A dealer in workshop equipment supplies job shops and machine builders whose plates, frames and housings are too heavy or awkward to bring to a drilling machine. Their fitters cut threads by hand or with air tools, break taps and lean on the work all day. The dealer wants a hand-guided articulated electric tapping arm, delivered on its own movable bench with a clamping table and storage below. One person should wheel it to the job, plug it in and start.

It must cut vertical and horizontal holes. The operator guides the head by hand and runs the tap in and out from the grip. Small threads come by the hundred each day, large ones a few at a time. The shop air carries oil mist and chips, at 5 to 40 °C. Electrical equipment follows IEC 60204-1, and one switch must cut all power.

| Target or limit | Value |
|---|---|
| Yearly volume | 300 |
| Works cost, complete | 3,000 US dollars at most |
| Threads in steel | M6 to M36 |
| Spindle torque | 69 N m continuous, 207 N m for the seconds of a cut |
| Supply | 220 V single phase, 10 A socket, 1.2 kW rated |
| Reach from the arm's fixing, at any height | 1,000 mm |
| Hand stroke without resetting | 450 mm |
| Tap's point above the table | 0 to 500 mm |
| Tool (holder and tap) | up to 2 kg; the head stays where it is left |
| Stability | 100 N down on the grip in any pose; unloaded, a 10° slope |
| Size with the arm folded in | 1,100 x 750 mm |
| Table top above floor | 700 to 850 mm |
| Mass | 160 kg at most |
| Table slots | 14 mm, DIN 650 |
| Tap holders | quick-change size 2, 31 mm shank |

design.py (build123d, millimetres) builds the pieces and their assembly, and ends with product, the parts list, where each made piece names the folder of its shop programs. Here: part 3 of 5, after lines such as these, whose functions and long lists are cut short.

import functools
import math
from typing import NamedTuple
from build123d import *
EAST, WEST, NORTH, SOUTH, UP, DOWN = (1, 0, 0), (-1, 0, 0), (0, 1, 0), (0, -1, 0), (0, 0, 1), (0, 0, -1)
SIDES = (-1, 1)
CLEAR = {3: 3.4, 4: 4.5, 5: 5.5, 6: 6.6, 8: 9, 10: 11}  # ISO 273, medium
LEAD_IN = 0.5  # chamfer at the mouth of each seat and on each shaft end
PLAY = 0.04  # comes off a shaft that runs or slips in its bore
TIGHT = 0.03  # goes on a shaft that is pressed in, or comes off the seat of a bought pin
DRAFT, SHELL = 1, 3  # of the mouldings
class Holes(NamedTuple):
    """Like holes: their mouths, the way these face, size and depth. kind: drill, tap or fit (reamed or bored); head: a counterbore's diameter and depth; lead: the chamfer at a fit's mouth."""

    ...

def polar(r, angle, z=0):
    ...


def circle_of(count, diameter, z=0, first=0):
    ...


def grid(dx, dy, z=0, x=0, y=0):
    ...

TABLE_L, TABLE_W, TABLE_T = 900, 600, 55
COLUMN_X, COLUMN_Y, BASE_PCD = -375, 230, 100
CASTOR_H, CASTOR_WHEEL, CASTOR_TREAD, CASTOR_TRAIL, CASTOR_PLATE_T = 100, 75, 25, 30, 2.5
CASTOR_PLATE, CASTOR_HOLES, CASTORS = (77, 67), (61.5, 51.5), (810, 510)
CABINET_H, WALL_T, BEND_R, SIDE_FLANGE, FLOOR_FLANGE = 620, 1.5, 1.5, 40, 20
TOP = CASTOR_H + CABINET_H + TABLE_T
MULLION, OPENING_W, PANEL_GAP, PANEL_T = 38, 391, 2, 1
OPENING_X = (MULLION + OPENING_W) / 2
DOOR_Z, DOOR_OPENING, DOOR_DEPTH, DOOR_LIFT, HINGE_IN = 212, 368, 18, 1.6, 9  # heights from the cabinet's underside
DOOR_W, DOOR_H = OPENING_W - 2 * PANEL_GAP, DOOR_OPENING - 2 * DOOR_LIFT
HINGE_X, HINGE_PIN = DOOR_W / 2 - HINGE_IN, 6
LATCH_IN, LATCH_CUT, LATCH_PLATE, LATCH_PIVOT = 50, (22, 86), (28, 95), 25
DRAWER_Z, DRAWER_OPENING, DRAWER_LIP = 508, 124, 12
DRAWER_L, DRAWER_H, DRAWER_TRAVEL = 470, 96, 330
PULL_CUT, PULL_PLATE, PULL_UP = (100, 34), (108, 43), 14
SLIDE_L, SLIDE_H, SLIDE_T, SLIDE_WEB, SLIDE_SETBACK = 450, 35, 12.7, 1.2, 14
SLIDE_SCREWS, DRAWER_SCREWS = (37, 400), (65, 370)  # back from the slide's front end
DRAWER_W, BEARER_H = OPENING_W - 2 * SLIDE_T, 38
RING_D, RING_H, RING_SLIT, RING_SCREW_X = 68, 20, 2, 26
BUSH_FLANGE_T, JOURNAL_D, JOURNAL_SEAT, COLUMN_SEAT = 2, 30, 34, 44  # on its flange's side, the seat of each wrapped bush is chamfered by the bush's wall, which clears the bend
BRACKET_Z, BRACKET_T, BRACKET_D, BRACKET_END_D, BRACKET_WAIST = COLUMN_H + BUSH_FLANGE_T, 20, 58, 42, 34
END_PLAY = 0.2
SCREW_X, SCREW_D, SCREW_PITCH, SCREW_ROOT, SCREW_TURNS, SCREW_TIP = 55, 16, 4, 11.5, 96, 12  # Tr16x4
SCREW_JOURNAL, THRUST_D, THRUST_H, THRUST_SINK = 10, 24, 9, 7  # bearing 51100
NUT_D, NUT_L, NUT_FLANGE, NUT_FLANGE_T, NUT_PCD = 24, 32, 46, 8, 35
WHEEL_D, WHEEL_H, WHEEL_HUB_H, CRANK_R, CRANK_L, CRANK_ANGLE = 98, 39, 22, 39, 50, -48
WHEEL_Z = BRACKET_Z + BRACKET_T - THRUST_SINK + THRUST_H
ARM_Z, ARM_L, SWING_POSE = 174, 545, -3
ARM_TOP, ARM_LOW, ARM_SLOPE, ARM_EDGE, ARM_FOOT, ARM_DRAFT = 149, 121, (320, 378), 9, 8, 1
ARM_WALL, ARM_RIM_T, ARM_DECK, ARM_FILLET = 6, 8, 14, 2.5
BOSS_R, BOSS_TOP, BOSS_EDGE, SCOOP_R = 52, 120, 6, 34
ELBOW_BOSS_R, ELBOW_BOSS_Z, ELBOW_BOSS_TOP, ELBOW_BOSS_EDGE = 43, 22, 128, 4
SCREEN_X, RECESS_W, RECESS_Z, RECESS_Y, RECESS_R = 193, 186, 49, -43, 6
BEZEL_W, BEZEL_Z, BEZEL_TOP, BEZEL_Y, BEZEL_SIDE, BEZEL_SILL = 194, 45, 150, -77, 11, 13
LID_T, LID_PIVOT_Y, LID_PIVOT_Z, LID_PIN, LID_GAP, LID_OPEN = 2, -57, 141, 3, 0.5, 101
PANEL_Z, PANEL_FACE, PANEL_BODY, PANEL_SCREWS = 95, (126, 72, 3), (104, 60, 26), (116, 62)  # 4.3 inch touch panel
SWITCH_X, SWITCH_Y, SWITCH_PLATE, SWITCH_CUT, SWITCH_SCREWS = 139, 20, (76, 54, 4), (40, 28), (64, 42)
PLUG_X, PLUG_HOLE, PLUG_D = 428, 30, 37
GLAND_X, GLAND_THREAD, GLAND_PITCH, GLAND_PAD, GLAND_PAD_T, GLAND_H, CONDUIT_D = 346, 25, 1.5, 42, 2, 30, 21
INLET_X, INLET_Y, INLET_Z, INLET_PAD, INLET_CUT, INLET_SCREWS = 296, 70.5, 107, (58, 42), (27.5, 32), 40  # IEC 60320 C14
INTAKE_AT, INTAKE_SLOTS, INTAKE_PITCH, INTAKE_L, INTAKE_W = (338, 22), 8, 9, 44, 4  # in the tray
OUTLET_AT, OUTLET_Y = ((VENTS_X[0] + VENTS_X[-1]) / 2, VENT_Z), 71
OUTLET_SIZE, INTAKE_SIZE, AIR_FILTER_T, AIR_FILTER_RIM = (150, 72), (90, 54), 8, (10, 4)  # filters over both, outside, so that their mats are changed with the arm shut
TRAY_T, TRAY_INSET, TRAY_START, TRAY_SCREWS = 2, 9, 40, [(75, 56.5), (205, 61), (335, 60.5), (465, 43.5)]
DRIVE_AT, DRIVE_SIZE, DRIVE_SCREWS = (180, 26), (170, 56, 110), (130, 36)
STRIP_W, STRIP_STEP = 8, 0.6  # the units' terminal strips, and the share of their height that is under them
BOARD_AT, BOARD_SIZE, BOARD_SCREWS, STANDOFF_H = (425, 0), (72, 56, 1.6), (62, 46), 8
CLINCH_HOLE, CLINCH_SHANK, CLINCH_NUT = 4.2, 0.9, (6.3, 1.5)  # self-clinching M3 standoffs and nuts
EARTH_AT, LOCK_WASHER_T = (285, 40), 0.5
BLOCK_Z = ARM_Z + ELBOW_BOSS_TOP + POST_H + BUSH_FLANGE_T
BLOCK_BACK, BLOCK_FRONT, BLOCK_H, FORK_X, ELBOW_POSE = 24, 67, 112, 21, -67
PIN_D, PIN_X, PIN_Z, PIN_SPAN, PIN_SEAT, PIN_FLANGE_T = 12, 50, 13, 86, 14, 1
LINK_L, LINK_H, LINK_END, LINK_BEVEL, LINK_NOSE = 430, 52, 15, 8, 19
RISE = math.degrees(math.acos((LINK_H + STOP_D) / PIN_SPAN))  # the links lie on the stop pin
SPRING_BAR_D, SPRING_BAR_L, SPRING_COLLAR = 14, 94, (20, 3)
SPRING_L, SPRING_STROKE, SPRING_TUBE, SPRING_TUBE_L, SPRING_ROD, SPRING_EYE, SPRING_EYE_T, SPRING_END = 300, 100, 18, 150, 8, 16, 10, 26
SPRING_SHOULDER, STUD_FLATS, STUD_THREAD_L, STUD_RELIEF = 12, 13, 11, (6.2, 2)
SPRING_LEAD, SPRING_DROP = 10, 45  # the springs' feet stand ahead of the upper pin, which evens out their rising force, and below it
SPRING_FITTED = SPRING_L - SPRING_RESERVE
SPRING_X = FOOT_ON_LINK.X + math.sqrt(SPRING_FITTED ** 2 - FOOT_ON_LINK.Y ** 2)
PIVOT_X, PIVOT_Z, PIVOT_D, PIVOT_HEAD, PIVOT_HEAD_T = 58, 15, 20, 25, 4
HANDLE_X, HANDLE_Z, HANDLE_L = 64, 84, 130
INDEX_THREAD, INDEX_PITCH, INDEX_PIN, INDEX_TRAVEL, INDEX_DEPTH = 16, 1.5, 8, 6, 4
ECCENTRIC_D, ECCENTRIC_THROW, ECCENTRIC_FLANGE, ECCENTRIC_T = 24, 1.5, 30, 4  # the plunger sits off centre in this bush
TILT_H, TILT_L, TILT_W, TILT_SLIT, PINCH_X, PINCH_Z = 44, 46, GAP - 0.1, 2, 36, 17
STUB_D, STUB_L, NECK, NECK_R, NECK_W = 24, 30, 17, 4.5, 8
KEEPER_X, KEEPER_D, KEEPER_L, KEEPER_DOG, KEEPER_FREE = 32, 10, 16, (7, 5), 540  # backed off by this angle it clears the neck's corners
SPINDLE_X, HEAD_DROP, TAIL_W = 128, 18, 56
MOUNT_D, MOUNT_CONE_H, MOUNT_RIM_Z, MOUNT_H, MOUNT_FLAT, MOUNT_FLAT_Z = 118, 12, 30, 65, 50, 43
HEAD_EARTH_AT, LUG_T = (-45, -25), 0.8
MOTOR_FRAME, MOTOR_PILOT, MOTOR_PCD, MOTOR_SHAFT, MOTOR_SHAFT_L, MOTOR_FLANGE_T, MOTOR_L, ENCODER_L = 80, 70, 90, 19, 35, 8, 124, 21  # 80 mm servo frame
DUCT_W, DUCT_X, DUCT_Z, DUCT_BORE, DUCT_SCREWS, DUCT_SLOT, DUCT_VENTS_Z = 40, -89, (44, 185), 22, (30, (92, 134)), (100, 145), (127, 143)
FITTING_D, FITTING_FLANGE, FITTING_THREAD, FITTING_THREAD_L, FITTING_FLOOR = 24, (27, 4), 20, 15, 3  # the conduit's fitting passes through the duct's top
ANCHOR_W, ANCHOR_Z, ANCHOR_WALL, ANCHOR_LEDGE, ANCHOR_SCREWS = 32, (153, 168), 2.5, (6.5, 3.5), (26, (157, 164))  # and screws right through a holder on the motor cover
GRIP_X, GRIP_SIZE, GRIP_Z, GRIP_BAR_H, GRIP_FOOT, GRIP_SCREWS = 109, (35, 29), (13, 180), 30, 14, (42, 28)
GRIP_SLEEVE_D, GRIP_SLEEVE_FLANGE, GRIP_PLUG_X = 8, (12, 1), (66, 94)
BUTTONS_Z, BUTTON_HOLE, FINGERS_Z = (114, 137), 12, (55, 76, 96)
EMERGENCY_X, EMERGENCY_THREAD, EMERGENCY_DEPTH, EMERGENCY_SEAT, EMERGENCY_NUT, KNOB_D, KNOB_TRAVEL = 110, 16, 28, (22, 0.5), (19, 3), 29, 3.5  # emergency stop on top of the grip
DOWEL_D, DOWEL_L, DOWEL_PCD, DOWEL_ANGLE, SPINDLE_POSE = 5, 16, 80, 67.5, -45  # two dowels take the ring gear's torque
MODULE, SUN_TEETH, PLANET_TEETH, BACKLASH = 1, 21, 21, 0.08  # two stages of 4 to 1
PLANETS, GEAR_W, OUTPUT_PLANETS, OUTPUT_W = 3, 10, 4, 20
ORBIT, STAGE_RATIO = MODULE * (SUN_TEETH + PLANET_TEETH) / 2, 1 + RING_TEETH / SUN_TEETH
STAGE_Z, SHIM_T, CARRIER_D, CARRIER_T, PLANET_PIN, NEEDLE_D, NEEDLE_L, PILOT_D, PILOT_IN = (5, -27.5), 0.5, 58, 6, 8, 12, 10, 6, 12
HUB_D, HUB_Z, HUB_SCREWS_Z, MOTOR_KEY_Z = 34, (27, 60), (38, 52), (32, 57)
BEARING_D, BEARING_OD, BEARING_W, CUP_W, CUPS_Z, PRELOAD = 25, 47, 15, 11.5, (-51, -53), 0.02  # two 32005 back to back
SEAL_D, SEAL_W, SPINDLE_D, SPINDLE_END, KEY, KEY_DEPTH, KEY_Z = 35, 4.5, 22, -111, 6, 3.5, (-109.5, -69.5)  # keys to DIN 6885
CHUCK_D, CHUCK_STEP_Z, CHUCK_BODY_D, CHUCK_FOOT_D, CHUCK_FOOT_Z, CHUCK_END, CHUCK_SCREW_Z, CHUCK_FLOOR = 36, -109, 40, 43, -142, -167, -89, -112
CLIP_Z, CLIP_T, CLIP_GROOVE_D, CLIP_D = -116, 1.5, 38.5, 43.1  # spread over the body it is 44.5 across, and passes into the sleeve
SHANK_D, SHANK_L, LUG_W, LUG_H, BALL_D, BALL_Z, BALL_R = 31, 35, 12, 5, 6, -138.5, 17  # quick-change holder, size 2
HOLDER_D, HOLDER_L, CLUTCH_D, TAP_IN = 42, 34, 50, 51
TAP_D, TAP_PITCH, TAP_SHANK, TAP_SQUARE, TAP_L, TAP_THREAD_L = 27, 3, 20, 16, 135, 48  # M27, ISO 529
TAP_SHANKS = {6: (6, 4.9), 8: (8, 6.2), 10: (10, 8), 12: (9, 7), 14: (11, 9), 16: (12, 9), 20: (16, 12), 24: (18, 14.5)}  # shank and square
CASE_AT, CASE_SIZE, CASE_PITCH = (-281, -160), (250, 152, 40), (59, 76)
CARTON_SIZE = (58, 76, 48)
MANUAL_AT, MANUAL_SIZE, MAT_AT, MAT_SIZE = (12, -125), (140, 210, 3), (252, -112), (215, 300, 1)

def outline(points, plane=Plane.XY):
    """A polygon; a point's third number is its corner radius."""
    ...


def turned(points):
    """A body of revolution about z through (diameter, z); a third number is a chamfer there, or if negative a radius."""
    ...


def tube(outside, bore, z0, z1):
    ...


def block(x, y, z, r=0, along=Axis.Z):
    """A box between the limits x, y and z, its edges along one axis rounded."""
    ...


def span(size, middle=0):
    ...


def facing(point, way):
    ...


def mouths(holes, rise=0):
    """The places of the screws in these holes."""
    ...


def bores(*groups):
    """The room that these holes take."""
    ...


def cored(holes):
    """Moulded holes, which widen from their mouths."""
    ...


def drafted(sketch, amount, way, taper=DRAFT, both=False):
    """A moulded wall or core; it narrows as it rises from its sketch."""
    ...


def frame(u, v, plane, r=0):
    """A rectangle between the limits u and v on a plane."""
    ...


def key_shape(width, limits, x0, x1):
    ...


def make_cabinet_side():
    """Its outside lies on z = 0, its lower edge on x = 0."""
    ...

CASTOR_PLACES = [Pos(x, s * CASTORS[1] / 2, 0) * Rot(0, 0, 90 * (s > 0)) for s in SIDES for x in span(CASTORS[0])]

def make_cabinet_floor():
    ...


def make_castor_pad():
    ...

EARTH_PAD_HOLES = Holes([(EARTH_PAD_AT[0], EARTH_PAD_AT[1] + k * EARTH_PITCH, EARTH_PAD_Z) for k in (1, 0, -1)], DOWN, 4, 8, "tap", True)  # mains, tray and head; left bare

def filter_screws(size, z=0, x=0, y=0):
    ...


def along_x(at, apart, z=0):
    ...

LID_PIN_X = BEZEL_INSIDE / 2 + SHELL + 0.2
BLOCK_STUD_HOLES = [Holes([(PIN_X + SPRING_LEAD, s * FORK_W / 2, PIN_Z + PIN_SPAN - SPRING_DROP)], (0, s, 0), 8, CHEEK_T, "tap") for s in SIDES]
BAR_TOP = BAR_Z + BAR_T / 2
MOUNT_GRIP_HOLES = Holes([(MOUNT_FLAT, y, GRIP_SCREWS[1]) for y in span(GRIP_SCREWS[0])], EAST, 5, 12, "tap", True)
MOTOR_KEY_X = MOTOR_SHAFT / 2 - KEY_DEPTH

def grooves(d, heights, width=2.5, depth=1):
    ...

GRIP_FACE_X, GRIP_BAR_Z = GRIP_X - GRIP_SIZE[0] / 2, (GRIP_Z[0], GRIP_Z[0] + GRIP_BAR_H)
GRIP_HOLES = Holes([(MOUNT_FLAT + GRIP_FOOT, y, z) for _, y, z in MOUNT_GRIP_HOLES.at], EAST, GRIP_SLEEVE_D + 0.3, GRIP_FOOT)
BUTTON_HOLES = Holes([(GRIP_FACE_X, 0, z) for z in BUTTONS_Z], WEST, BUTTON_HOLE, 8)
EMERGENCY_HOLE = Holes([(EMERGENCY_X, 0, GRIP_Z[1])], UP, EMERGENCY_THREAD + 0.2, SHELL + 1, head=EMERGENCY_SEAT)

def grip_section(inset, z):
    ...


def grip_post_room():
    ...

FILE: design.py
def grip_bar_room():
    heights, mouth = (GRIP_BAR_Z[0] + SHELL, GRIP_BAR_Z[1] - SHELL), Plane.YZ.offset(MOUNT_FLAT)
    with BuildPart() as room:
        add(drafted(frame(span(TAIL_W - 2 * SHELL), heights, mouth, 2), GRIP_FOOT - SHELL - 0.5, EAST, 0.55))
        add(drafted(frame(span(GRIP_SIZE[1] - 1 - 2 * SHELL), heights, mouth, 2), GRIP_X - MOUNT_FLAT - 4, EAST, 0.55))
        for p in MOUNT_GRIP_HOLES.at:
            add(facing(p, EAST) * turned([(0, 0), (GRIP_SLEEVE_D + 4.5, 0), (GRIP_SLEEVE_D + 5, GRIP_FOOT), (0, GRIP_FOOT)]), mode=Mode.SUBTRACT)
        add(cored(GRIP_HOLES))
    return room.part


def make_grip():
    wide, front = GRIP_SIZE[1], GRIP_FACE_X + GRIP_SIZE[0]
    with BuildPart() as grip:
        extrude(grip_section(0, GRIP_Z[0]), amount=GRIP_Z[1] - GRIP_Z[0], dir=UP)
        add(drafted(frame((0, 2 * front), GRIP_Z, Plane.XZ), wide, NORTH, both=True), mode=Mode.INTERSECT)
        for z in FINGERS_Z:  # hollows for the fingers
            add(facing((GRIP_FACE_X - 18, 0, z), NORTH) * turned([(0, -wide), (41, -wide), (40, 0), (41, wide), (0, wide)]), mode=Mode.SUBTRACT)
        add(drafted(frame((MOUNT_FLAT - 2, GRIP_X), GRIP_BAR_Z, Plane.XZ), (wide - 1) / 2, NORTH, both=True))
        add(drafted(frame((MOUNT_FLAT - 2, MOUNT_FLAT + GRIP_FOOT + 0.3), GRIP_BAR_Z, Plane.XZ), TAIL_W / 2, NORTH, both=True))
        add(block((0, MOUNT_FLAT), span(TAIL_W), GRIP_Z), mode=Mode.SUBTRACT)
        add([grip_post_room(), grip_bar_room(), *bores(BUTTON_HOLES, EMERGENCY_HOLE)], mode=Mode.SUBTRACT)
    return grip.part


# Standard parts; a screw's origin is under its head. Socket screws are class 12.9, button heads 10.9; they go in with thread-locker, but for the wrist's clamp screws, index screw and keeper, the earth screws and all that touch plastics
SOCKET_HEAD = {3: (5.5, 2.5), 4: (7, 3), 5: (8.5, 4), 6: (10, 5), 8: (13, 6), 10: (16, 8)}  # ISO 4762: head and key
BUTTON_HEAD = {3: (5.7, 1.65, 2), 4: (7.6, 2.2, 2.5), 5: (9.5, 2.75, 3)}  # ISO 7380: head, its height and key
NUT_SIZE = {4: (7, 3.2), 6: (10, 5.2), 8: (13, 6.8)}  # ISO 4032

WELD_NUT_SIZE = {4: (7, 3.5), 5: (9, 4.2), 8: (14, 6.4)}  # DIN 928
WASHER_SIZE = {5: (5.3, 10, 1), 6: (6.4, 12, 1.6), 8: (8.4, 16, 1.6)}  # ISO 7089


def hexagon(flats, z0, z1):
    with BuildPart() as prism:
        with BuildSketch(Plane.XY.offset(z0)):
            RegularPolygon(flats / 2, 6, major_radius=False)
        extrude(amount=z1 - z0)
    return prism.part


def with_socket(profile, key):
    top = max(p[1] for p in profile)
    with BuildPart() as screw:
        add(turned(profile))
        add(hexagon(key, top - 0.6 * key, top), mode=Mode.SUBTRACT)
    return screw.part


@functools.cache
def make_socket_screw(d, length):
    head, key = SOCKET_HEAD[d]
    return with_socket([(0, -length), (d, -length, d / 12), (d, 0), (head, 0), (head, d, d / 10), (0, d)], key)


@functools.cache
def make_button_screw(d, length):
    head, high, key = BUTTON_HEAD[d]
    return with_socket([(0, -length), (d, -length, d / 12), (d, 0), (head, 0), (head, high / 5), (0.8 * head, 0.75 * high), (head / 2, high), (0, high)], key)


def make_sunk_screw(d, length, key):  # ISO 10642
    return with_socket([(0, -length), (d, -length, d / 10), (d, -0.62 * d), (2.24 * d, 0), (0, 0)], key)


@functools.cache
def make_set_screw(d, length, dog=0, dog_length=0):
    tip = [(dog, -length), (dog, dog_length - length), (d, dog_length - length)] if dog else [(d, -length, d / 10)]
    return with_socket([(0, -length), *tip, (d, 0), (0, 0)], d / 2)


@functools.cache
def make_shoulder_screw(d, length, thread, thread_length):  # the origin is on the shoulder's end
    head, key = SOCKET_HEAD[d]
    return with_socket([(0, -thread_length), (thread, -thread_length, 0.4), (thread, 0), (d, 0), (d, length), (head, length), (head, length + 0.7 * d, 0.6), (0, length + 0.7 * d)], key - 2)


@functools.cache
def make_nut(d, collar=0):
    flats, high = NUT_SIZE[d]
    with BuildPart() as nut:
        add(hexagon(flats, 0, high))
        add(tube(flats - 1, 0, 0, high + collar))
        add(tube(d, 0, 0, high + collar), mode=Mode.SUBTRACT)
    return nut.part


@functools.cache
def make_weld_nut(d):
    flats, high = WELD_NUT_SIZE[d]
    with BuildPart() as nut:
        add(block(span(flats), span(flats), (0, high), 1))
        add(tube(d, 0, 0, high), mode=Mode.SUBTRACT)
    return nut.part


@functools.cache
def make_clinch_nut():
    d, high = CLINCH_NUT
    return turned([(3, -CLINCH_SHANK), (CLINCH_HOLE, -CLINCH_SHANK), (CLINCH_HOLE, 0), (d, 0), (d, high), (3, high)])


@functools.cache
def make_washer(d):
    bore, outside, t = WASHER_SIZE[d]
    return tube(outside, bore, 0, t)


@functools.cache
def make_dowel(d, length):
    return turned([(0, 0), (d, 0, d / 15), (d, length, d / 15), (0, length)])


@functools.cache
def make_bush(bore, seat, length, flange, t):  # its flange is bent out with a radius of one wall
    return turned([(bore, t - length), (seat, t - length, 0.4), (seat, 0, -t), (flange, 0), (flange, t), (bore, t, 0.4)])


def make_thrust_race():
    with BuildPart() as race:
        add(tube(THRUST_D, SCREW_JOURNAL + 1, 0, 2.6))
        add(tube(THRUST_D - 2, SCREW_JOURNAL + 2, 4, 5))
        with Locations(*circle_of(10, (THRUST_D + SCREW_JOURNAL) / 2, 4.4)):
            Sphere(2)
    return race.part


def make_thrust_washer():
    return tube(THRUST_D - 0.2, SCREW_JOURNAL, THRUST_H - 2.6, THRUST_H)


RACE_D = (37.4, 44)  # of the cup, at its back and its front


@functools.cache
def make_bearing_inner():
    """The cup's back lies on z = 0."""
    race = [(RACE_D[0] + (RACE_D[1] - RACE_D[0]) * z / CUP_W - 0.08, z) for z in (1, CUP_W)]
    return turned([(BEARING_D, 0), (33.5, 0), (33.5, 1), *race, (race[1][0], BEARING_W - 1.5), (39, BEARING_W - 1.5), (39, BEARING_W), (BEARING_D, BEARING_W, LEAD_IN)])


@functools.cache
def make_bearing_outer():
    return turned([(RACE_D[0], 0), (BEARING_OD, 0, LEAD_IN), (BEARING_OD, CUP_W), (RACE_D[1], CUP_W)])


@functools.cache
def make_needle_bearing():  # HK0810
    with BuildPart() as bearing:
        add(turned([(PLANET_PIN + 0.6, 0), (NEEDLE_D + TIGHT, 0), (NEEDLE_D + TIGHT, NEEDLE_L), (PLANET_PIN + 0.6, NEEDLE_L), (PLANET_PIN + 0.6, NEEDLE_L - 1), (PLANET_PIN + PLAY, NEEDLE_L - 1), (PLANET_PIN + PLAY, 1), (PLANET_PIN + 0.6, 1)]))
    return bearing.part


def make_shaft_seal():
    return turned([(SEAL_D + 1, 0), (BEARING_OD, 0), (BEARING_OD, SEAL_W, LEAD_IN), (BEARING_OD - 3, SEAL_W), (BEARING_OD - 3, 1.5), (SEAL_D + 4, 1.5), (SEAL_D + 4, SEAL_W - 1), (SEAL_D + 2, SEAL_W - 1), (SEAL_D, SEAL_W - 2), (SEAL_D, SEAL_W - 3)])


@functools.cache
def make_lock_washer():
    return tube(8, 4.3, 0, LOCK_WASHER_T)


@functools.cache
def make_grip_sleeve():  # takes the screw's clamping force past the moulding
    (flange, t), bore = GRIP_SLEEVE_FLANGE, 5.3
    return turned([(bore, -GRIP_FOOT), (GRIP_SLEEVE_D, -GRIP_FOOT, 0.3), (GRIP_SLEEVE_D, 0), (flange, 0), (flange, t), (bore, t)])


def make_chuck_ring():
    with BuildPart() as ring:
        add(tube(CLIP_D, CLIP_GROOVE_D, CLIP_Z, CLIP_Z + CLIP_T))
        add(block((0, CLIP_D), span(3), (CLIP_Z, CLIP_Z + CLIP_T)), mode=Mode.SUBTRACT)
    return ring.part


def make_ball():
    with BuildPart() as ball:
        Sphere(BALL_D / 2)
    return ball.part


# Bought units
SCREW_TOP = BRACKET_Z - PIN_FLANGE_T - END_PLAY
SCREW_HUB_Z, SCREW_NUT_Z = WHEEL_Z - SCREW_TOP, WHEEL_Z + WHEEL_HUB_H - SCREW_TOP
WHEEL_SCREW_Z, JOURNAL_FLAT = 5, 4.5


def make_lead_screw():
    """Rolled Tr16x4 with machined ends; the origin is on the shoulder under the bracket."""
    top, flank_run = -SCREW_PITCH, (SCREW_D - SCREW_ROOT + 1) / 2 * math.tan(math.radians(15))
    with BuildPart() as groove:
        with BuildSketch(Plane.XZ):
            Polygon((SCREW_ROOT / 2, -0.65), (SCREW_D / 2 + 0.5, -0.65 - flank_run), (SCREW_D / 2 + 0.5, 0.65 + flank_run), (SCREW_ROOT / 2, 0.65), align=None)
        sweep(path=Edge.make_helix(SCREW_PITCH, SCREW_PITCH, SCREW_D / 2), is_frenet=True)
    with BuildPart() as turn:
        add(Rot(0, 0, 90) * tube(SCREW_D, 0, 0, SCREW_PITCH))
        for k in (-1, 0, 1):
            add(Pos(0, 0, k * SCREW_PITCH) * groove.part, mode=Mode.SUBTRACT)
    low, *sides, high = sorted(turn.faces(), key=lambda face: face.normal_at().Z if face.geom_type == GeomType.PLANE else 0)
    starts = [Pos(0, 0, top - k * SCREW_PITCH) for k in range(1, SCREW_TURNS + 1)]
    end = top - SCREW_TURNS * SCREW_PITCH
    with BuildPart() as screw:
        add(Solid(Shell([starts[0] * high, starts[-1] * low, *(start * side for start in starts for side in sides)])))
        add(turned([(0, end - SCREW_TIP), (SCREW_JOURNAL, end - SCREW_TIP, 1), (SCREW_JOURNAL, end), (0, end)]))
        add(turned([(0, top), (SCREW_ROOT - 0.5, top), (SCREW_D, top + 2), (SCREW_D, 0), (SCREW_JOURNAL - PLAY, 0), (SCREW_JOURNAL - PLAY, SCREW_NUT_Z - 1), (8, SCREW_NUT_Z - 1), (8, SCREW_NUT_Z + 13, 0.7), (0, SCREW_NUT_Z + 13)]))
        add(block(span(SCREW_D), (JOURNAL_FLAT, SCREW_D), span(8, SCREW_HUB_Z + WHEEL_SCREW_Z)), mode=Mode.SUBTRACT)
    return screw.part


NUT_HOLES = Holes(circle_of(4, NUT_PCD, NUT_FLANGE_T, 45), UP, CLEAR[5], NUT_FLANGE_T, head=(9, 5))


def make_lead_nut():
    bore, end = SCREW_D + 0.1, NUT_FLANGE_T - NUT_L
    with BuildPart() as nut:
        add(turned([(bore, end), (NUT_D, end, 0.4), (NUT_D, 0), (NUT_FLANGE, 0), (NUT_FLANGE, NUT_FLANGE_T), (bore, NUT_FLANGE_T, 0.4)]))
        add(bores(NUT_HOLES), mode=Mode.SUBTRACT)
    return nut.part


WHEEL_HUB_D, CRANK_SEAT = 25, polar(CRANK_R, CRANK_ANGLE, WHEEL_H)


def make_handwheel():
    with BuildPart() as wheel:
        add(turned([(SCREW_JOURNAL, 0), (WHEEL_HUB_D, 0, 1), (WHEEL_HUB_D, 10), (32, 10), (78, 21), (WHEEL_D, 21, -3), (WHEEL_D, WHEEL_H, -3), (62, WHEEL_H, -2), (58, 28), (30, WHEEL_HUB_H), (SCREW_JOURNAL, WHEEL_HUB_H)]))
        add(bores(Holes([CRANK_SEAT], UP, 6, 12), Holes([(0, WHEEL_HUB_D / 2, WHEEL_SCREW_Z)], NORTH, 5, WHEEL_HUB_D / 2)), mode=Mode.SUBTRACT)
    return wheel.part


def make_crank_handle():
    return with_socket([(0, -10), (6, -10), (6, 0), (15, 0), (21, CRANK_L - 10, -30), (20, CRANK_L, -3), (0, CRANK_L)], 4)


HANDLE_GUARD, HANDLE_END = (40, 17), 31


@functools.cache
def make_side_handle():
    guard, at = HANDLE_GUARD
    with BuildPart() as handle:
        add(turned([(0, -11), (10, -11, 1), (10, 0), (24, 0), (24, at - 1), (guard, at - 1), (guard, at + 2), (24, at + 3, -4), (28, 0.6 * HANDLE_L, -200), (25, HANDLE_L - 4), (HANDLE_END, HANDLE_L - 3), (HANDLE_END, HANDLE_L, 1), (20, HANDLE_L), (20, HANDLE_L - 70), (0, HANDLE_L - 70)]))
        add(hexagon(27, 0, at - 1))
    return handle.part


def spring_eye(x, way):
    with BuildPart() as eye:
        add(facing((x, 0, 0), NORTH) * tube(SPRING_EYE, 0, *span(SPRING_EYE_T)))
        add(facing((x, 0, 0), (way, 0, 0)) * turned([(0, 5), (9, 5), (9, 12), (12, 14), (12, SPRING_END), (0, SPRING_END)]))
        add(facing((x, 0, 0), NORTH) * tube(8.1, 0, *span(SPRING_EYE_T)), mode=Mode.SUBTRACT)
    return eye.part


@functools.cache
def make_gas_spring_tube():
    end = SPRING_END + SPRING_TUBE_L
    with BuildPart() as cylinder:
        add(facing((0, 0, 0), EAST) * turned([(0, SPRING_END), (SPRING_TUBE, SPRING_END, -2.5), *grooves(SPRING_TUBE, [end - 10]), (SPRING_TUBE, end, -2), (SPRING_ROD + 0.1, end), (SPRING_ROD + 0.1, SPRING_END + 6), (0, SPRING_END + 6)]))
        add(spring_eye(0, 1))
    return cylinder.part


@functools.cache
def make_gas_spring_rod():
    """Its eye is the origin."""
    with BuildPart() as rod:
        add(facing((0, 0, 0), WEST) * tube(SPRING_ROD, 0, SPRING_END, SPRING_L - SPRING_END - 6 - SPRING_STROKE))
        add(spring_eye(0, -1))
    return rod.part


INDEX_Z = BAR_TOP + ECCENTRIC_T
INDEX_BODY_L, INDEX_HEX = INDEX_Z - PIVOT_Z - TILT_H / 2 - 2, 7


def make_index_body():
    with BuildPart() as body:
        add(hexagon(17, 0, INDEX_HEX))
        add(tube(INDEX_THREAD, 0, -INDEX_BODY_L, 0))
        add(turned([(0, -INDEX_BODY_L), (INDEX_PIN, -INDEX_BODY_L), (INDEX_PIN, -20), (INDEX_PIN + 2.2, -20), (INDEX_PIN + 2.2, INDEX_TRAVEL - 17), (INDEX_PIN, INDEX_TRAVEL - 17), (INDEX_PIN, INDEX_HEX), (0, INDEX_HEX)]), mode=Mode.SUBTRACT)
    return body.part


def make_index_pin():
    tip, d = PIVOT_Z + TILT_H / 2 - INDEX_DEPTH - INDEX_Z, INDEX_PIN - PLAY
    return turned([(0, tip), (d, tip, LEAD_IN), (d, -20), (INDEX_PIN + 2, -20), (INDEX_PIN + 2, -17), (d, -17), (d, INDEX_HEX), (13, INDEX_HEX), (13, INDEX_HEX + 10), (20, INDEX_HEX + 13), (20, INDEX_HEX + 20, -3), (0, INDEX_HEX + 20)])


MOTOR_HOLES = Holes(circle_of(4, MOTOR_PCD, MOTOR_FLANGE_T, 45), UP, CLEAR[5], MOTOR_FLANGE_T)
MOTOR_SOCKET_TOP, ROTOR_D = 34, 44


def make_motor_stator():
    with BuildPart() as motor:
        with BuildSketch(Plane.XY.offset(MOTOR_FLANGE_T)):
            Rectangle(MOTOR_FRAME, MOTOR_FRAME)
            Circle(48, mode=Mode.INTERSECT)
            with Locations(*circle_of(4, MOTOR_PCD + 2, first=45)):
                Circle(7.5, mode=Mode.SUBTRACT)
        extrude(amount=MOTOR_L - MOTOR_FLANGE_T)
        add(block(span(MOTOR_FRAME), span(MOTOR_FRAME), (0, MOTOR_FLANGE_T), 10))
        add(tube(MOTOR_PILOT - PLAY, 0, -3, 0))
        add(block((-53, -MOTOR_FRAME / 2), span(22), (14, MOTOR_SOCKET_TOP), 2))  # keyed sockets for power and encoder
        add(turned([(0, -3), (MOTOR_SHAFT + 0.06, -3), (MOTOR_SHAFT + 0.06, 19.8), (ROTOR_D + 1, 19.8), (ROTOR_D + 1, MOTOR_L - 19.8), (15.06, MOTOR_L - 19.8), (15.06, MOTOR_L), (0, MOTOR_L)]), mode=Mode.SUBTRACT)
        add(bores(MOTOR_HOLES), mode=Mode.SUBTRACT)
    return motor.part


def make_motor_rotor():
    with BuildPart() as rotor:
        add(turned([(0, -MOTOR_SHAFT_L), (MOTOR_SHAFT - PLAY / 2, -MOTOR_SHAFT_L, 1), (MOTOR_SHAFT - PLAY / 2, 20), (ROTOR_D, 20), (ROTOR_D, MOTOR_L - 20), (15, MOTOR_L - 20), (15, MOTOR_L - 1), (9, MOTOR_L - 1), (9, MOTOR_L + 12), (0, MOTOR_L + 12)]))
        add(key_shape(KEY, [z - MOUNT_H for z in MOTOR_KEY_Z], MOTOR_KEY_X, MOTOR_SHAFT), mode=Mode.SUBTRACT)
    return rotor.part


def make_motor_encoder():
    return turned([(10, 0), (68, 0), (64, ENCODER_L, -5), (0, ENCODER_L), (0, 14), (10, 14)])


def make_holder(d, shank, square, collar):
    """Quick-change tap holder; the origin is on the face that meets the chuck."""
    groove_z, body = BALL_Z - CHUCK_END, HOLDER_L - 3
    with BuildPart() as holder:
        add(turned([(0, -HOLDER_L), (collar, -HOLDER_L, LEAD_IN), (collar, -body), (d, -body, 1), *grooves(d, (-25, -19, -13)), (d, 0, LEAD_IN), (SHANK_D - PLAY, 0), (SHANK_D - PLAY, SHANK_L, 1), (0, SHANK_L)]))
        add(block(span(HOLDER_D - 4), span(LUG_W - 0.2), (0, LUG_H)))
        with Locations((0, 0, groove_z)):
            Torus(BALL_R, BALL_D / 2 + 0.05, mode=Mode.SUBTRACT)
        add(tube(shank, 0, -HOLDER_L, TAP_IN - HOLDER_L - square), mode=Mode.SUBTRACT)
        add(block(span(square + 0.1), span(square + 0.1), (TAP_IN - HOLDER_L - square, TAP_IN - HOLDER_L)), mode=Mode.SUBTRACT)
    return holder.part


def make_tap():
    """The origin is the end of its square."""
    crests = [(min(TAP_D, TAP_D - 2.4 + 0.6 * k), TAP_PITCH * (k + 0.5) - TAP_L) for k in range(TAP_THREAD_L // TAP_PITCH)]
    root = TAP_D - 3.2
    with BuildPart() as tap:
        add(turned([(0, -TAP_L), (root, -TAP_L), *[p for d, z in crests for p in ((d, z), (root, z + TAP_PITCH / 2))], (TAP_SHANK, TAP_THREAD_L + 3 - TAP_L), (TAP_SHANK, 0, 1), (0, 0)]))
        for angle in range(45, 360, 90):
            add(Pos(polar(TAP_D / 2 - 1, angle)) * turned([(0, -TAP_L), (11, -TAP_L), (11, TAP_THREAD_L + 12 - TAP_L, -5.4), (0, TAP_THREAD_L + 12 - TAP_L)]), mode=Mode.SUBTRACT)
        for angle in range(0, 360, 90):
            add(Rot(0, 0, angle) * block((TAP_SQUARE / 2, TAP_D), span(TAP_D), (-TAP_SQUARE - 2, 0)), mode=Mode.SUBTRACT)
    return tap.part


BUTTON_TRAVEL, BUTTON_DEPTH, BUTTON_BARB_Z = 1.5, 18, -4.9


@functools.cache
def make_button_body():
    return turned([(0, -BUTTON_DEPTH), (BUTTON_HOLE - 2, -BUTTON_DEPTH), (BUTTON_HOLE - 1, -9), (BUTTON_HOLE + 0.7, BUTTON_BARB_Z), (BUTTON_HOLE - 0.1, BUTTON_BARB_Z), (BUTTON_HOLE - 0.1, 0), (14, 0), (14, 1.5, 0.6), (9.1, 1.5), (9.1, -1), (10.2, -1), (10.2, -3 - BUTTON_TRAVEL), (0, -3 - BUTTON_TRAVEL)])


@functools.cache
def make_button_cap():
    return turned([(0, -3), (10, -3), (10, -1), (9, -1), (9, 3.5, -1), (0, 3.5)])


EMERGENCY_NUT_Z = EMERGENCY_SEAT[1] - SHELL - EMERGENCY_NUT[1]


def make_emergency_stop():
    """The origin is under its flange."""
    d, floor = EMERGENCY_THREAD, -4.5 - KNOB_TRAVEL
    return turned([(0, -EMERGENCY_DEPTH), (d - 1, -EMERGENCY_DEPTH), (d - 1, -12), (d, -12), (d, 0), (21, 0), (21, 3, 0.6), (10.1, 3), (10.1, -1), (12.1, -1), (12.1, floor), (0, floor)])


def make_emergency_knob():
    return turned([(0, -4), (12, -4), (12, -1), (10, -1), (10, 7), (KNOB_D, 7, 1), (KNOB_D, 17, -4), (0, 17)])


PADDLE_Z, PADDLE_W, PADDLE_THROW = 10, 20, 20
SWITCH_HOLES = Holes(grid(*SWITCH_SCREWS, SWITCH_PLATE[2]), UP, CLEAR[3], SWITCH_PLATE[2])


def make_switch_body():
    length, width, t = SWITCH_PLATE
    with BuildPart() as switch:
        add(block(span(length), span(width), (0, t), 4))
        add(block(span(SWITCH_CUT[0] - 1), span(SWITCH_CUT[1] - 1), (-24, 0), 4))
        extrude(outline([(-20, t), (19, t), (17, 18, 3), (-1, 18, 3), (-5, 12), (-19, 11, 2)], Plane.XZ), amount=PADDLE_W / 2 + 4, both=True)
        add(block(span(length), span(PADDLE_W + 0.4), (t, 20)), mode=Mode.SUBTRACT)
        add(facing((0, 0, PADDLE_Z), NORTH) * tube(4, 0, *span(PADDLE_W + 2)))
        add(bores(SWITCH_HOLES), mode=Mode.SUBTRACT)
    return switch.part


def make_switch_paddle():
    low = SWITCH_PLATE[2] - PADDLE_Z
    with BuildPart() as paddle:
        extrude(outline([(-17, low), (0, low + 1.5), (15, low + 5.85), (14, 7, 2), (0, 5), (-17, 3, 2)], Plane.XZ), amount=PADDLE_W / 2, both=True)
        add(facing((0, 0, 0), NORTH) * tube(4.1, 0, *span(PADDLE_W)), mode=Mode.SUBTRACT)
    return paddle.part


def make_hole_plug():
    barb = -ARM_WALL - 0.2
    with BuildPart() as plug:
        add(turned([(0, 2.5), (0, 0), (PLUG_HOLE - 3, 0), (PLUG_HOLE - 3, barb - 4), (PLUG_HOLE - 1, barb - 4), (PLUG_HOLE + 0.8, barb), (PLUG_HOLE - 0.2, barb), (PLUG_HOLE - 0.2, 0), (PLUG_D, 0), (PLUG_D, 2.5, -1.5)]))
        with PolarLocations(0, 3, angular_range=180):
            Box(PLUG_D, 3, 4 - barb, align=(Align.CENTER, Align.CENTER, Align.MAX), mode=Mode.SUBTRACT)
    return plug.part


GLAND_SOCKET_Z = 12
CORES = {7: (0, -4.2), 6: (-3, 3.5), 4: (3.5, 3.5), 2.5: (5.2, -1.2)}  # the motor's, the encoder's and the buttons' cable and the earth wire, and their places in the gland


def make_gland():
    with BuildPart() as gland:
        add(turned([(0, -8), (GLAND_THREAD, -8, 0.7), (GLAND_THREAD, 0), (30, 0), (30, 11), (35, 11, 1), (35, GLAND_H - 6), (28, GLAND_H), (0, GLAND_H)]))
        add(hexagon(34, 0, 7))
        add(hexagon(34, 13, GLAND_H - 8))
        add([tube(19, 0, -8, 0), tube(CONDUIT_D + 0.4, 0, GLAND_SOCKET_Z, GLAND_H)], mode=Mode.SUBTRACT)
        add([Pos(place) * tube(d, 0, 0, GLAND_SOCKET_Z) for d, place in CORES.items()], mode=Mode.SUBTRACT)
    return gland.part


def make_conduit_fitting():
    """Its shoulder lies on z = 0; claws in its socket lock in the conduit's ribs."""
    (flange, t), neck = FITTING_FLANGE, DUCT_Z[1] + 0.5 - ANCHOR_Z[1]
    with BuildPart() as fitting:
        add(turned([(0, -FITTING_THREAD_L), (FITTING_THREAD, -FITTING_THREAD_L, 0.7), (FITTING_THREAD, 0), (FITTING_D, 0, LEAD_IN), (FITTING_D, neck), (flange, neck), (flange, neck + t, 1), (0, neck + t)]))
        for s in SIDES:  # flats for a spanner
            add(block((s * FITTING_D / 2, s * flange), span(flange), (neck, neck + t)), mode=Mode.SUBTRACT)
        add(tube(CONDUIT_D + 0.4, 0, FITTING_FLOOR, neck + t), mode=Mode.SUBTRACT)
        add([Pos(-x, y) * tube(d, 0, -FITTING_THREAD_L, FITTING_FLOOR) for d, (x, y) in CORES.items()], mode=Mode.SUBTRACT)
    return fitting.part


def make_grip_plug():  # plug and socket, mated
    length = GRIP_PLUG_X[1] - GRIP_PLUG_X[0]
    return turned([(0, 0), (9, 0, 1.5), *grooves(9, [length / 2], 0.6, 0.5), (9, length, 1.5), (0, length)])


def filter_room(size):
    return [span(side - 2 * rim) for side, rim in zip(size, AIR_FILTER_RIM)]


def make_air_filter(size):
    """A louvred frame that lies on z = 0 over its mat."""
    x, y = filter_room(size)
    with BuildPart() as grille:
        add(block(span(size[0]), span(size[1]), (0, AIR_FILTER_T), 3))
        add(block(x, y, (0, AIR_FILTER_T - 2)), mode=Mode.SUBTRACT)
        with BuildSketch(Plane.XY.offset(AIR_FILTER_T)):
            with GridLocations(0, 6, 1, int(2 * y[1] // 6)):
                Rectangle(2 * x[1], 4)
        extrude(amount=-2, mode=Mode.SUBTRACT)
        add(bores(Holes(filter_screws(size), DOWN, CLEAR[3], AIR_FILTER_T)), mode=Mode.SUBTRACT)
    return grille.part


def make_filter_mat(size):
    return block(*filter_room(size), (0, AIR_FILTER_T - 2))


INLET_T, INLET_DEPTH = 3, 24


def make_inlet():
    with BuildPart() as inlet:
        extrude(outline([(-25, -5, 4), (-15, -18, 3), (15, -18, 3), (25, -5, 4), (25, 5, 4), (15, 18, 3), (-15, 18, 3), (-25, 5, 4)]), amount=INLET_T, dir=UP)
        add(block(span(INLET_CUT[0] - 0.5), span(INLET_CUT[1] - 0.5), (-INLET_DEPTH, 0), 2))
        extrude(outline([(-12, -3), (12, -3), (12, 8), (7, 13), (-7, 13), (-12, 8)], Plane.XY.offset(INLET_T)), amount=17, dir=DOWN, mode=Mode.SUBTRACT)
        for x, y in ((-7, 3), (0, 7), (7, 3)):
            add(block(span(2, x), span(4, y), (INLET_T - 17, 0)))
        add(block(span(22), span(8, -10), (INLET_T - 0.6, INLET_T)), mode=Mode.SUBTRACT)  # fuse drawer
        add(bores(Holes(along_x((0, 0), INLET_SCREWS, INLET_T), UP, CLEAR[3], INLET_T)), mode=Mode.SUBTRACT)
    return inlet.part


TOUCH_HOLES = Holes(grid(*PANEL_SCREWS, PANEL_FACE[2]), UP, CLEAR[3], PANEL_FACE[2])


def make_touch_panel():
    with BuildPart() as panel:
        add(block(span(PANEL_FACE[0]), span(PANEL_FACE[1]), (0, PANEL_FACE[2]), 3))
        add(block(span(PANEL_BODY[0]), span(PANEL_BODY[1]), (-PANEL_BODY[2], 0), 6))
        add(block(span(96), span(55), (PANEL_FACE[2] - 0.6, PANEL_FACE[2])), mode=Mode.SUBTRACT)
        add(bores(TOUCH_HOLES), mode=Mode.SUBTRACT)
    return panel.part


DRIVE_FRONT = 14


def make_drive_terminals():
    length, width, high = DRIVE_SIZE
    with BuildPart() as front:
        add(block((length / 2 - DRIVE_FRONT, length / 2 - 10), span(width - 4), (10, high)))
        for z in (28, 58, 88):  # keyed plugs: mains and resistor, motor and encoder, control
            add(block((length / 2 - 10, length / 2), span(width - 12), span(20, z), 1))
    return front.part


def make_servo_drive():
    length, width, high = DRIVE_SIZE
    with BuildPart() as drive:
        add(block((-length / 2, length / 2 - DRIVE_FRONT), span(width), (0, high), 2))
        for x in range(-70, 61, 10):  # fins of the heat sink
            add(block(span(6, x), (width / 2 - 8, width / 2), (12, high)), mode=Mode.SUBTRACT)
        add(bores(Holes(grid(*DRIVE_SCREWS), DOWN, 4, 8)), mode=Mode.SUBTRACT)
    return drive.part


def make_terminal_strip(size):  # the insulated terminals on the step of a unit of this size
    length, width, high = size
    return block((length / 2 - STRIP_W, length / 2), span(width - 2), (STRIP_STEP * high, high))


def make_unit(size, apart, thread):
    """A cased unit with two tapped holes below and its leads at the +x end."""
    length, width, high = size
    with BuildPart() as unit:
        add(block(span(length), span(width), (0, high), 1))
        add(block((length / 2 - STRIP_W, length), span(width), (STRIP_STEP * high, high)), mode=Mode.SUBTRACT)
        add(bores(Holes(along_x((0, 0), apart), DOWN, thread, 7)), mode=Mode.SUBTRACT)
    return unit.part


def make_earth_lug():  # ring terminal M4
    with BuildPart() as lug:
        add(tube(8, 0, 0, LUG_T))
        add(block((0, 9), span(4), (0, LUG_T)))
        add(block((7, 15), span(4), (0, 4), 1.5, Axis.X))
        add(tube(4.3, 0, 0, 1), mode=Mode.SUBTRACT)
    return lug.part


CASTOR_AXLE_Z, CASTOR_CROWN, CASTOR_HUB = CASTOR_WHEEL / 2 - CASTOR_H, -11.5, 32
CASTOR_PLATE_HOLES = Holes(grid(*CASTOR_HOLES), UP, 8.2, CASTOR_PLATE_T)


def castor_axle(x):
    with BuildPart() as axle:
        add(facing((x, 0, CASTOR_AXLE_Z), NORTH) * tube(8, 0, *span(CASTOR_HUB + 10)))
        for s in SIDES:
            add(facing((x, 0, CASTOR_AXLE_Z), (0, s, 0)) * hexagon(13, CASTOR_HUB / 2 + CASTOR_PLATE_T, CASTOR_HUB / 2 + 8))
    return axle.part


@functools.cache
def make_castor_plate():
    with BuildPart() as plate:
        add(block(span(CASTOR_PLATE[0]), span(CASTOR_PLATE[1]), (-CASTOR_PLATE_T, 0), 6))
        add(turned([(0, -1), (46, -1), (46, -7), (10, -7), (10, CASTOR_CROWN - 2.7), (15, CASTOR_CROWN - 2.7), (11, CASTOR_CROWN - 5), (0, CASTOR_CROWN - 5)]))
        add(bores(CASTOR_PLATE_HOLES), mode=Mode.SUBTRACT)
    return plate.part


@functools.cache
def make_castor_fork():
    x, z = -CASTOR_TRAIL, CASTOR_AXLE_Z
    with BuildPart() as fork:
        extrude(outline([(25, CASTOR_CROWN), (-48, CASTOR_CROWN, 8), (x - 12, z - 12, 9), (x + 8, z - 12, 9), (25, CASTOR_CROWN - 9)], Plane.XZ), amount=CASTOR_HUB / 2 + CASTOR_PLATE_T, both=True)
        add(block((-60, 30), span(CASTOR_HUB), (-CASTOR_H, CASTOR_CROWN - CASTOR_PLATE_T)), mode=Mode.SUBTRACT)
        add(turned([(0, CASTOR_CROWN), (50, CASTOR_CROWN), (46, -7), (0, -7)]))
        add(tube(10.1, 0, CASTOR_CROWN - 3, 0), mode=Mode.SUBTRACT)
        add(castor_axle(x))
        extrude(outline([(-44, -16), (-62, -20), (-90, -26), (-90, -28.5), (-61, -22.5), (-44, -19)], Plane.XZ), amount=CASTOR_HUB / 2 + 1, both=True)  # brake pedal
    return fork.part


@functools.cache
def make_castor_bracket():  # of a fixed castor
    x, z = CASTOR_PLATE[0] / 2 - 16, CASTOR_AXLE_Z
    with BuildPart() as bracket:
        extrude(outline([(-x, 0), (x, 0), (10, z - 12, 9), (-10, z - 12, 9)], Plane.XZ), amount=CASTOR_HUB / 2 + CASTOR_PLATE_T, both=True)
        add(block(span(CASTOR_PLATE[0]), span(CASTOR_HUB), (-CASTOR_H, 0)), mode=Mode.SUBTRACT)
        add(block(span(CASTOR_PLATE[0]), span(CASTOR_PLATE[1]), (-CASTOR_PLATE_T, 0), 6))
        add(castor_axle(0))
        add(bores(CASTOR_PLATE_HOLES), mode=Mode.SUBTRACT)
    return bracket.part


@functools.cache
def make_castor_wheel():
    half = [(8.1, CASTOR_HUB / 2 - 0.2), (18, CASTOR_HUB / 2 - 0.2), (18, 5), (50, 5), (52, CASTOR_TREAD / 2), (CASTOR_WHEEL, CASTOR_TREAD / 2, -4)]
    return turned(half + [(d, -z, *r) for d, z, *r in half[::-1]])


@functools.cache
def make_slide_track():
    """Its back lies on z = 0 and its front end on x = 0."""
    with BuildPart() as track:
        add(block((-SLIDE_L, 0), span(SLIDE_H), (0, 10)))
        add(block((2 - SLIDE_L, 0), span(SLIDE_H - 2 * SLIDE_WEB), (SLIDE_WEB, 10 - SLIDE_WEB)), mode=Mode.SUBTRACT)
        add(block((-SLIDE_L, 0), span(SLIDE_H - 9), (10 - SLIDE_WEB, 10)), mode=Mode.SUBTRACT)
        add(block((DRAWER_TRAVEL + 6 - SLIDE_L, DRAWER_TRAVEL + 10 - SLIDE_L), span(8), (0, 7)))  # the runner's stop
        add(bores(Holes([(-at, 0, 0) for at in SLIDE_SCREWS], DOWN, CLEAR[4], SLIDE_WEB)), mode=Mode.SUBTRACT)
    return track.part


@functools.cache
def make_slide_runner():
    with BuildPart() as runner:
        add(block((2 - SLIDE_L, 0), span(SLIDE_H - 2 * SLIDE_WEB - 0.2), (SLIDE_WEB + 0.1, 9.9 - SLIDE_WEB)))
        add(block((2 - SLIDE_L, 0), span(SLIDE_H - 12), (4, SLIDE_T)))
        add(block((6 - SLIDE_L, 0), span(SLIDE_H - 15), (0, SLIDE_T - 2)), mode=Mode.SUBTRACT)
        add(block((2 - SLIDE_L, 0), span(SLIDE_H - 15), (0, 4.5)), mode=Mode.SUBTRACT)
        add(bores(Holes([(-at, 0, SLIDE_T) for at in SLIDE_SCREWS], UP, 9, 2), Holes([(-at, 0, SLIDE_T) for at in DRAWER_SCREWS], UP, 4, 2)), mode=Mode.SUBTRACT)
    return runner.part


def snap_in(plate, cut, depth, r):
    """A fitting's flange on z = 0, with a cup that snaps into the panel behind it."""
    with BuildPart() as fitting:
        add(block(span(plate[0]), span(plate[1]), (-2.5, 0), r + 3))
        chamfer(fitting.faces().sort_by(Axis.Z)[0].edges(), 1)
        add(block(span(cut[0] - 0.4), span(cut[1] - 0.4), (0, depth), r))
        for s in SIDES:
            extrude(outline([(s * (cut[0] / 2 - 1), PANEL_T + 0.1), (s * (cut[0] / 2 + 0.4), PANEL_T + 0.1), (s * (cut[0] / 2 - 1), 7)], Plane.XZ), amount=8, both=True)
    return fitting.part


@functools.cache
def make_drawer_pull():
    with BuildPart() as pull:
        add(snap_in(PULL_PLATE, PULL_CUT, 16, 2))
        add(block(span(PULL_CUT[0] - 3), span(PULL_CUT[1] - 3), (0, 14.7), 2), mode=Mode.SUBTRACT)
        add(block(span(PULL_CUT[0] - 3), (-5, PULL_CUT[1] / 2 - 1.5), (-3, 0), 2), mode=Mode.SUBTRACT)
    return pull.part


LATCH_SPINDLE, TONGUE_Z, TONGUE_T, TONGUE_L = 10, DOOR_DEPTH + 0.6, 2.5, 66

@functools.cache
def make_latch_body():
    with BuildPart() as body:
        add(snap_in(LATCH_PLATE, LATCH_CUT, TONGUE_Z - 0.2, 10))
        add(block(span(LATCH_CUT[0] - 3), (12 - LATCH_PIVOT, LATCH_CUT[1] / 2 - 10), (1, TONGUE_Z), 2), mode=Mode.SUBTRACT)
        add(Pos(0, -LATCH_PIVOT, 0) * tube(LATCH_SPINDLE + 0.1, 0, -3, TONGUE_Z), mode=Mode.SUBTRACT)
    return body.part


@functools.cache
def make_latch_lever():
    with BuildPart() as lever:
        add(block(span(17), (-9, 62), (-7.5, -2.6), 8))
        add(tube(LATCH_SPINDLE, 0, -3, TONGUE_Z))
        add(block(span(7), span(7), (0, TONGUE_Z + TONGUE_T - 0.2)))
        add(bores(Holes([(0, 0, TONGUE_Z + TONGUE_T)], UP, 4, 11)), mode=Mode.SUBTRACT)
    return lever.part


@functools.cache
def make_latch_tongue():
    with BuildPart() as tongue:
        add(block((-9, TONGUE_L), span(18), (0, TONGUE_T), 6))
        add(block(span(7.05), span(7.05), (0, TONGUE_T)), mode=Mode.SUBTRACT)
    return tongue.part


# Tool kit
CASE_HOLDERS = [((k % 4 - 1.5) * CASE_PITCH[0], (k // 4 - 0.5) * CASE_PITCH[1]) for k in range(len(TAP_SHANKS))]
CASE_LID_Y, CASE_WALL = CASE_SIZE[1] + 4, 2


def make_holder_case():
    """It lies open, its lid behind it."""
    length, width, high = CASE_SIZE
    with BuildPart() as case:
        for y in (0, CASE_LID_Y):
            with BuildSketch(Plane.XY.offset(high - 10)):
                with Locations((0, y)):
                    RectangleRounded(length - 8, width - 8, 12)
            extrude(amount=10 - high, taper=4)
            add(block(span(length), span(width, y), (high - 10, high), 15))
        add(block(span(length - 60), span(10, CASE_LID_Y / 2), (high - 1.5, high)))
        add(block(span(length - 18), span(width - 18, CASE_LID_Y), (CASE_WALL, high), 9), mode=Mode.SUBTRACT)
        add(block(span(length - 18), span(width - 18), (CASE_WALL, high - 3), 9), mode=Mode.SUBTRACT)
        add(bores(Holes([(x, y, high) for x, y in CASE_HOLDERS], UP, HOLDER_D, 3)), mode=Mode.SUBTRACT)
        for x in span(length / 2 + 10):
            add(block(span(36, x), span(3, CASE_LID_Y + width / 2 - 1.5), (high - 5, high + 18), 1))
            for rib in span(34, x):
                add(block(span(3, rib), (-width / 2, 8 - width / 2), (4, high - 5)))
    return case.part


def make_carton():
    return block(span(CARTON_SIZE[0]), span(CARTON_SIZE[1]), (0, CARTON_SIZE[2]))


def make_hex_key(flats, long, short):  # ISO 2936
    with BuildPart() as key:
        with BuildLine() as path:
            FilletPolyline((0, -long), (0, 0), (-short, 0), radius=1.5 * flats)
        with BuildSketch(Plane.XZ.offset(long)):
            RegularPolygon(flats / 2, 6, major_radius=False)
        sweep(path=path.line)
    return key.part


def make_cord_end(width, high, length):
    """A moulded connector that lies on z = 0; its cord leaves toward -x."""
    with BuildPart() as end:
        add(block((0, length - 18), span(width), (0, high), 4, Axis.X))
        add(block((0, length), span(width - 4), span(high - 4, high / 2), 3, Axis.X))
        add(facing((0, 0, high / 2), WEST) * turned([(0, 0), (15, 0), *grooves(13, (6, 12, 18), 2, 1.2), (10, 26), (0, 26)]))
    return end.part


# Where the links stand
CABINET = Pos(0, 0, CASTOR_H)
FRONT = CABINET * Pos(0, -TABLE_W / 2, 0)
TABLE = Pos(0, 0, TOP)
COLUMN = TABLE * Pos(COLUMN_X, COLUMN_Y, 0)
SWING = COLUMN * Rot(0, 0, SWING_POSE)
STOP_RING = SWING * Pos(0, 0, ARM_Z - BUSH_FLANGE_T - RING_H) * Rot(0, 0, -90)
BRACKET = SWING * Pos(0, 0, BRACKET_Z)
WHEEL = SWING * Pos(SCREW_X, 0, WHEEL_Z)
ARM = SWING * Pos(0, 0, ARM_Z)
NUT = ARM * Pos(SCREW_X, 0, BOSS_TOP)
LID = ARM * Pos(SCREEN_X, LID_PIVOT_Y, BEZEL_TOP) * Rot(180, 0, 0)
TOUCH = ARM * Pos(SCREEN_X, RECESS_Y - SHELL, PANEL_Z) * Rot(90, 0, 0)
SWITCH = ARM * Pos(SWITCH_X, SWITCH_Y, ARM_TOP)
INLET = ARM * Pos(INLET_X, INLET_Y, INLET_Z) * Rot(90, 180, 0)
OUTLET = ARM * Pos(OUTLET_AT[0], OUTLET_Y, OUTLET_AT[1]) * Rot(-90, 0, 0)
INTAKE = ARM * Pos(*INTAKE_AT, -TRAY_T) * Rot(180, 0, 0)
LID_PINS = [ARM * facing((SCREEN_X + s * LID_PIN_X, LID_PIVOT_Y, LID_PIVOT_Z), (-s, 0, 0)) for s in SIDES]
BOARD = ARM * Pos(*BOARD_AT, STANDOFF_H - TRAY_T)
POST = ARM * Pos(ARM_L, 0, ELBOW_BOSS_TOP)
ELBOW = SWING * Pos(ARM_L, 0, BLOCK_Z) * Rot(0, 0, ELBOW_POSE)
LOWER = ELBOW * Pos(PIN_X, 0, PIN_Z) * Rot(0, -RISE, 0)
UPPER = ELBOW * Pos(PIN_X, 0, PIN_Z + PIN_SPAN) * Rot(0, -RISE, 0)
WRIST = LOWER * Pos(LINK_L, 0, 0) * Rot(0, RISE, 0)
TILT = WRIST * Pos(PIVOT_X, 0, PIVOT_Z)
STUB = TILT * Plane((TILT_L, 0, 0), UP, WEST).location
KEEPER = TILT * facing((KEEPER_X, NECK / 2 + KEEPER_L, 0), NORTH)
INDEX = WRIST * Pos(PIVOT_X, 0, INDEX_Z)
HEAD = TILT * Pos(SPINDLE_X, 0, -HEAD_DROP)
MOTOR = HEAD * Pos(0, 0, MOUNT_H)
BEARINGS = [HEAD * facing((0, 0, z), way) for z, way in zip(CUPS_Z, (UP, DOWN))]
EARTH_SEATS = [*[ARM * Pos(p) * Rot(180, 0, 0) for p in EARTH_PAD_HOLES.at], MOTOR * Pos(*HEAD_EARTH_AT, 0) * Rot(0, 0, 90), ARM * Pos(*EARTH_AT, 0) * Rot(0, 0, -90)]  # housing, head, tray
SPINDLE = HEAD * Rot(0, 0, SPINDLE_POSE)
CASE = TABLE * Pos(*CASE_AT, 0)
ACROSS = Rot(-90, 0, 0)  # lays a pin's z along y

SPRING_RUN, SPRING_RISE, _ = Vector(polar(SPRING_X, RISE)) + Vector(-SPRING_LEAD, SPRING_DROP, 0)
SPRING_Y = (SPRING_BAR_L + SPRING_SHOULDER) / 2
SPRING_FEET = [ELBOW * Pos(PIN_X + SPRING_LEAD, s * SPRING_Y, PIN_Z + PIN_SPAN - SPRING_DROP) * Rot(0, 180 - math.degrees(math.atan2(SPRING_RISE, SPRING_RUN)), 0) for s in SIDES]
SPRING_TOPS = [foot * Pos(-SPRING_FITTED, 0, 0) for foot in SPRING_FEET]
SPRING_BAR, SPRING_STUDS = UPPER * Pos(SPRING_X, 0, 0) * ACROSS, [ELBOW * mouths(hole)[0] for hole in BLOCK_STUD_HOLES]
PINS = [ELBOW * Pos(PIN_X, 0, PIN_Z + z) * ACROSS for z in (0, PIN_SPAN)] + [WRIST * Pos(0, 0, z) * ACROSS for z in (0, PIN_SPAN)]
PLANET_SEATS = [SPINDLE * Rot(0, 0, 360 * k / PLANETS) * Pos(ORBIT, 0, STAGE_Z[0]) for k in range(PLANETS)]
OUTPUT_SEATS = [SPINDLE * Rot(0, 0, turn) * Pos(ORBIT, 0, STAGE_Z[1]) * Rot(0, 0, turn * SUN_TEETH / PLANET_TEETH) for turn in range(0, 360, 360 // OUTPUT_PLANETS)]
PLANET_PIN_L, OUTPUT_PIN_L, PILOT_L = 16, 32, 30
BUTTONS = [HEAD * facing((GRIP_FACE_X, 0, z), WEST) for z in BUTTONS_Z]
EMERGENCY = HEAD * mouths(EMERGENCY_HOLE)[0]
CASTOR_SEATS = [CABINET * place for place in CASTOR_PLACES]
FRONT_SEATS, REAR_SEATS = CASTOR_SEATS[:2], CASTOR_SEATS[2:]
CASTOR_FORKS = [seat * Rot(0, 0, 90) for seat in FRONT_SEATS]
CASTOR_AXLES = [fork * facing((-CASTOR_TRAIL, 0, CASTOR_AXLE_Z), NORTH) for fork in CASTOR_FORKS]
REAR_AXLES = [seat * facing((0, 0, CASTOR_AXLE_Z), NORTH) for seat in REAR_SEATS]
BEARERS = [CABINET * Pos(k * (MULLION + OPENING_W), 0, DRAWER_Z + BEARER_H / 2) * Rot(0, 180, 0) for k in (-1, 0, 1)]
SLIDES = [FRONT * Plane((s * OPENING_X + k * OPENING_W / 2, SLIDE_SETBACK, DRAWER_Z), SOUTH, (-k, 0, 0)).location for s in SIDES for k in SIDES]
DRAWERS = [FRONT * Pos(s * OPENING_X, 0, DRAWER_Z) for s in SIDES]
DOORS = [FRONT * Pos(s * OPENING_X, 0, DOOR_Z) * ACROSS * Rot(0, 0, 90 - 90 * s) for s in SIDES]
HINGES = [FRONT * facing((s * (OPENING_X + HINGE_X), HINGE_IN, DOOR_Z + k * DOOR_OPENING / 2), (0, 0, -k)) for k in SIDES for s in SIDES]
LATCHES = [FRONT * Pos(s * (OPENING_X - DOOR_W / 2 + LATCH_IN), 0, DOOR_Z) * ACROSS for s in SIDES]
LEVERS = [latch * Pos(0, -LATCH_PIVOT, 0) for latch in LATCHES]
KIT_HOLDERS = [CASE * Pos(x, y, CASE_SIZE[2]) * Rot(180, 0, 0) for x, y in CASE_HOLDERS]
SPARE_TILT = math.degrees(math.atan2((HANDLE_GUARD[0] - HANDLE_END) / 2, HANDLE_L - HANDLE_GUARD[1] - 3))
MAT = TABLE * Pos(0, 0, MAT_SIZE[2])
SCREW_TILT = math.degrees(math.atan2(SOCKET_HEAD[10][0] / 2 - 5, 34.2))
SPARE_HANDLE = MAT * Pos(278, -135, 0) * Rot(-90 - SPARE_TILT, 0, 0) * Pos(0, -HANDLE_GUARD[0] / 2, -HANDLE_GUARD[1] - 2)
CORD_ENDS = [MAT * Pos(322, -198, 0) * Rot(0, 0, 12), MAT * Pos(262, 20, 0) * Rot(0, 0, 10)]

if __name__ == "__main__":
    assembly = Compound(children=[
        CABINET * make_cabinet_floor(),  # Cabinet floor-1
        *[seat * Pos(0, 0, WALL_T) * make_castor_pad() for seat in CASTOR_SEATS],  # Castor pad
        *[CABINET * Plane((s * TABLE_L / 2, 0, 0), UP, (-s, 0, 0)).location * make_cabinet_side() for s in SIDES],  # Cabinet side
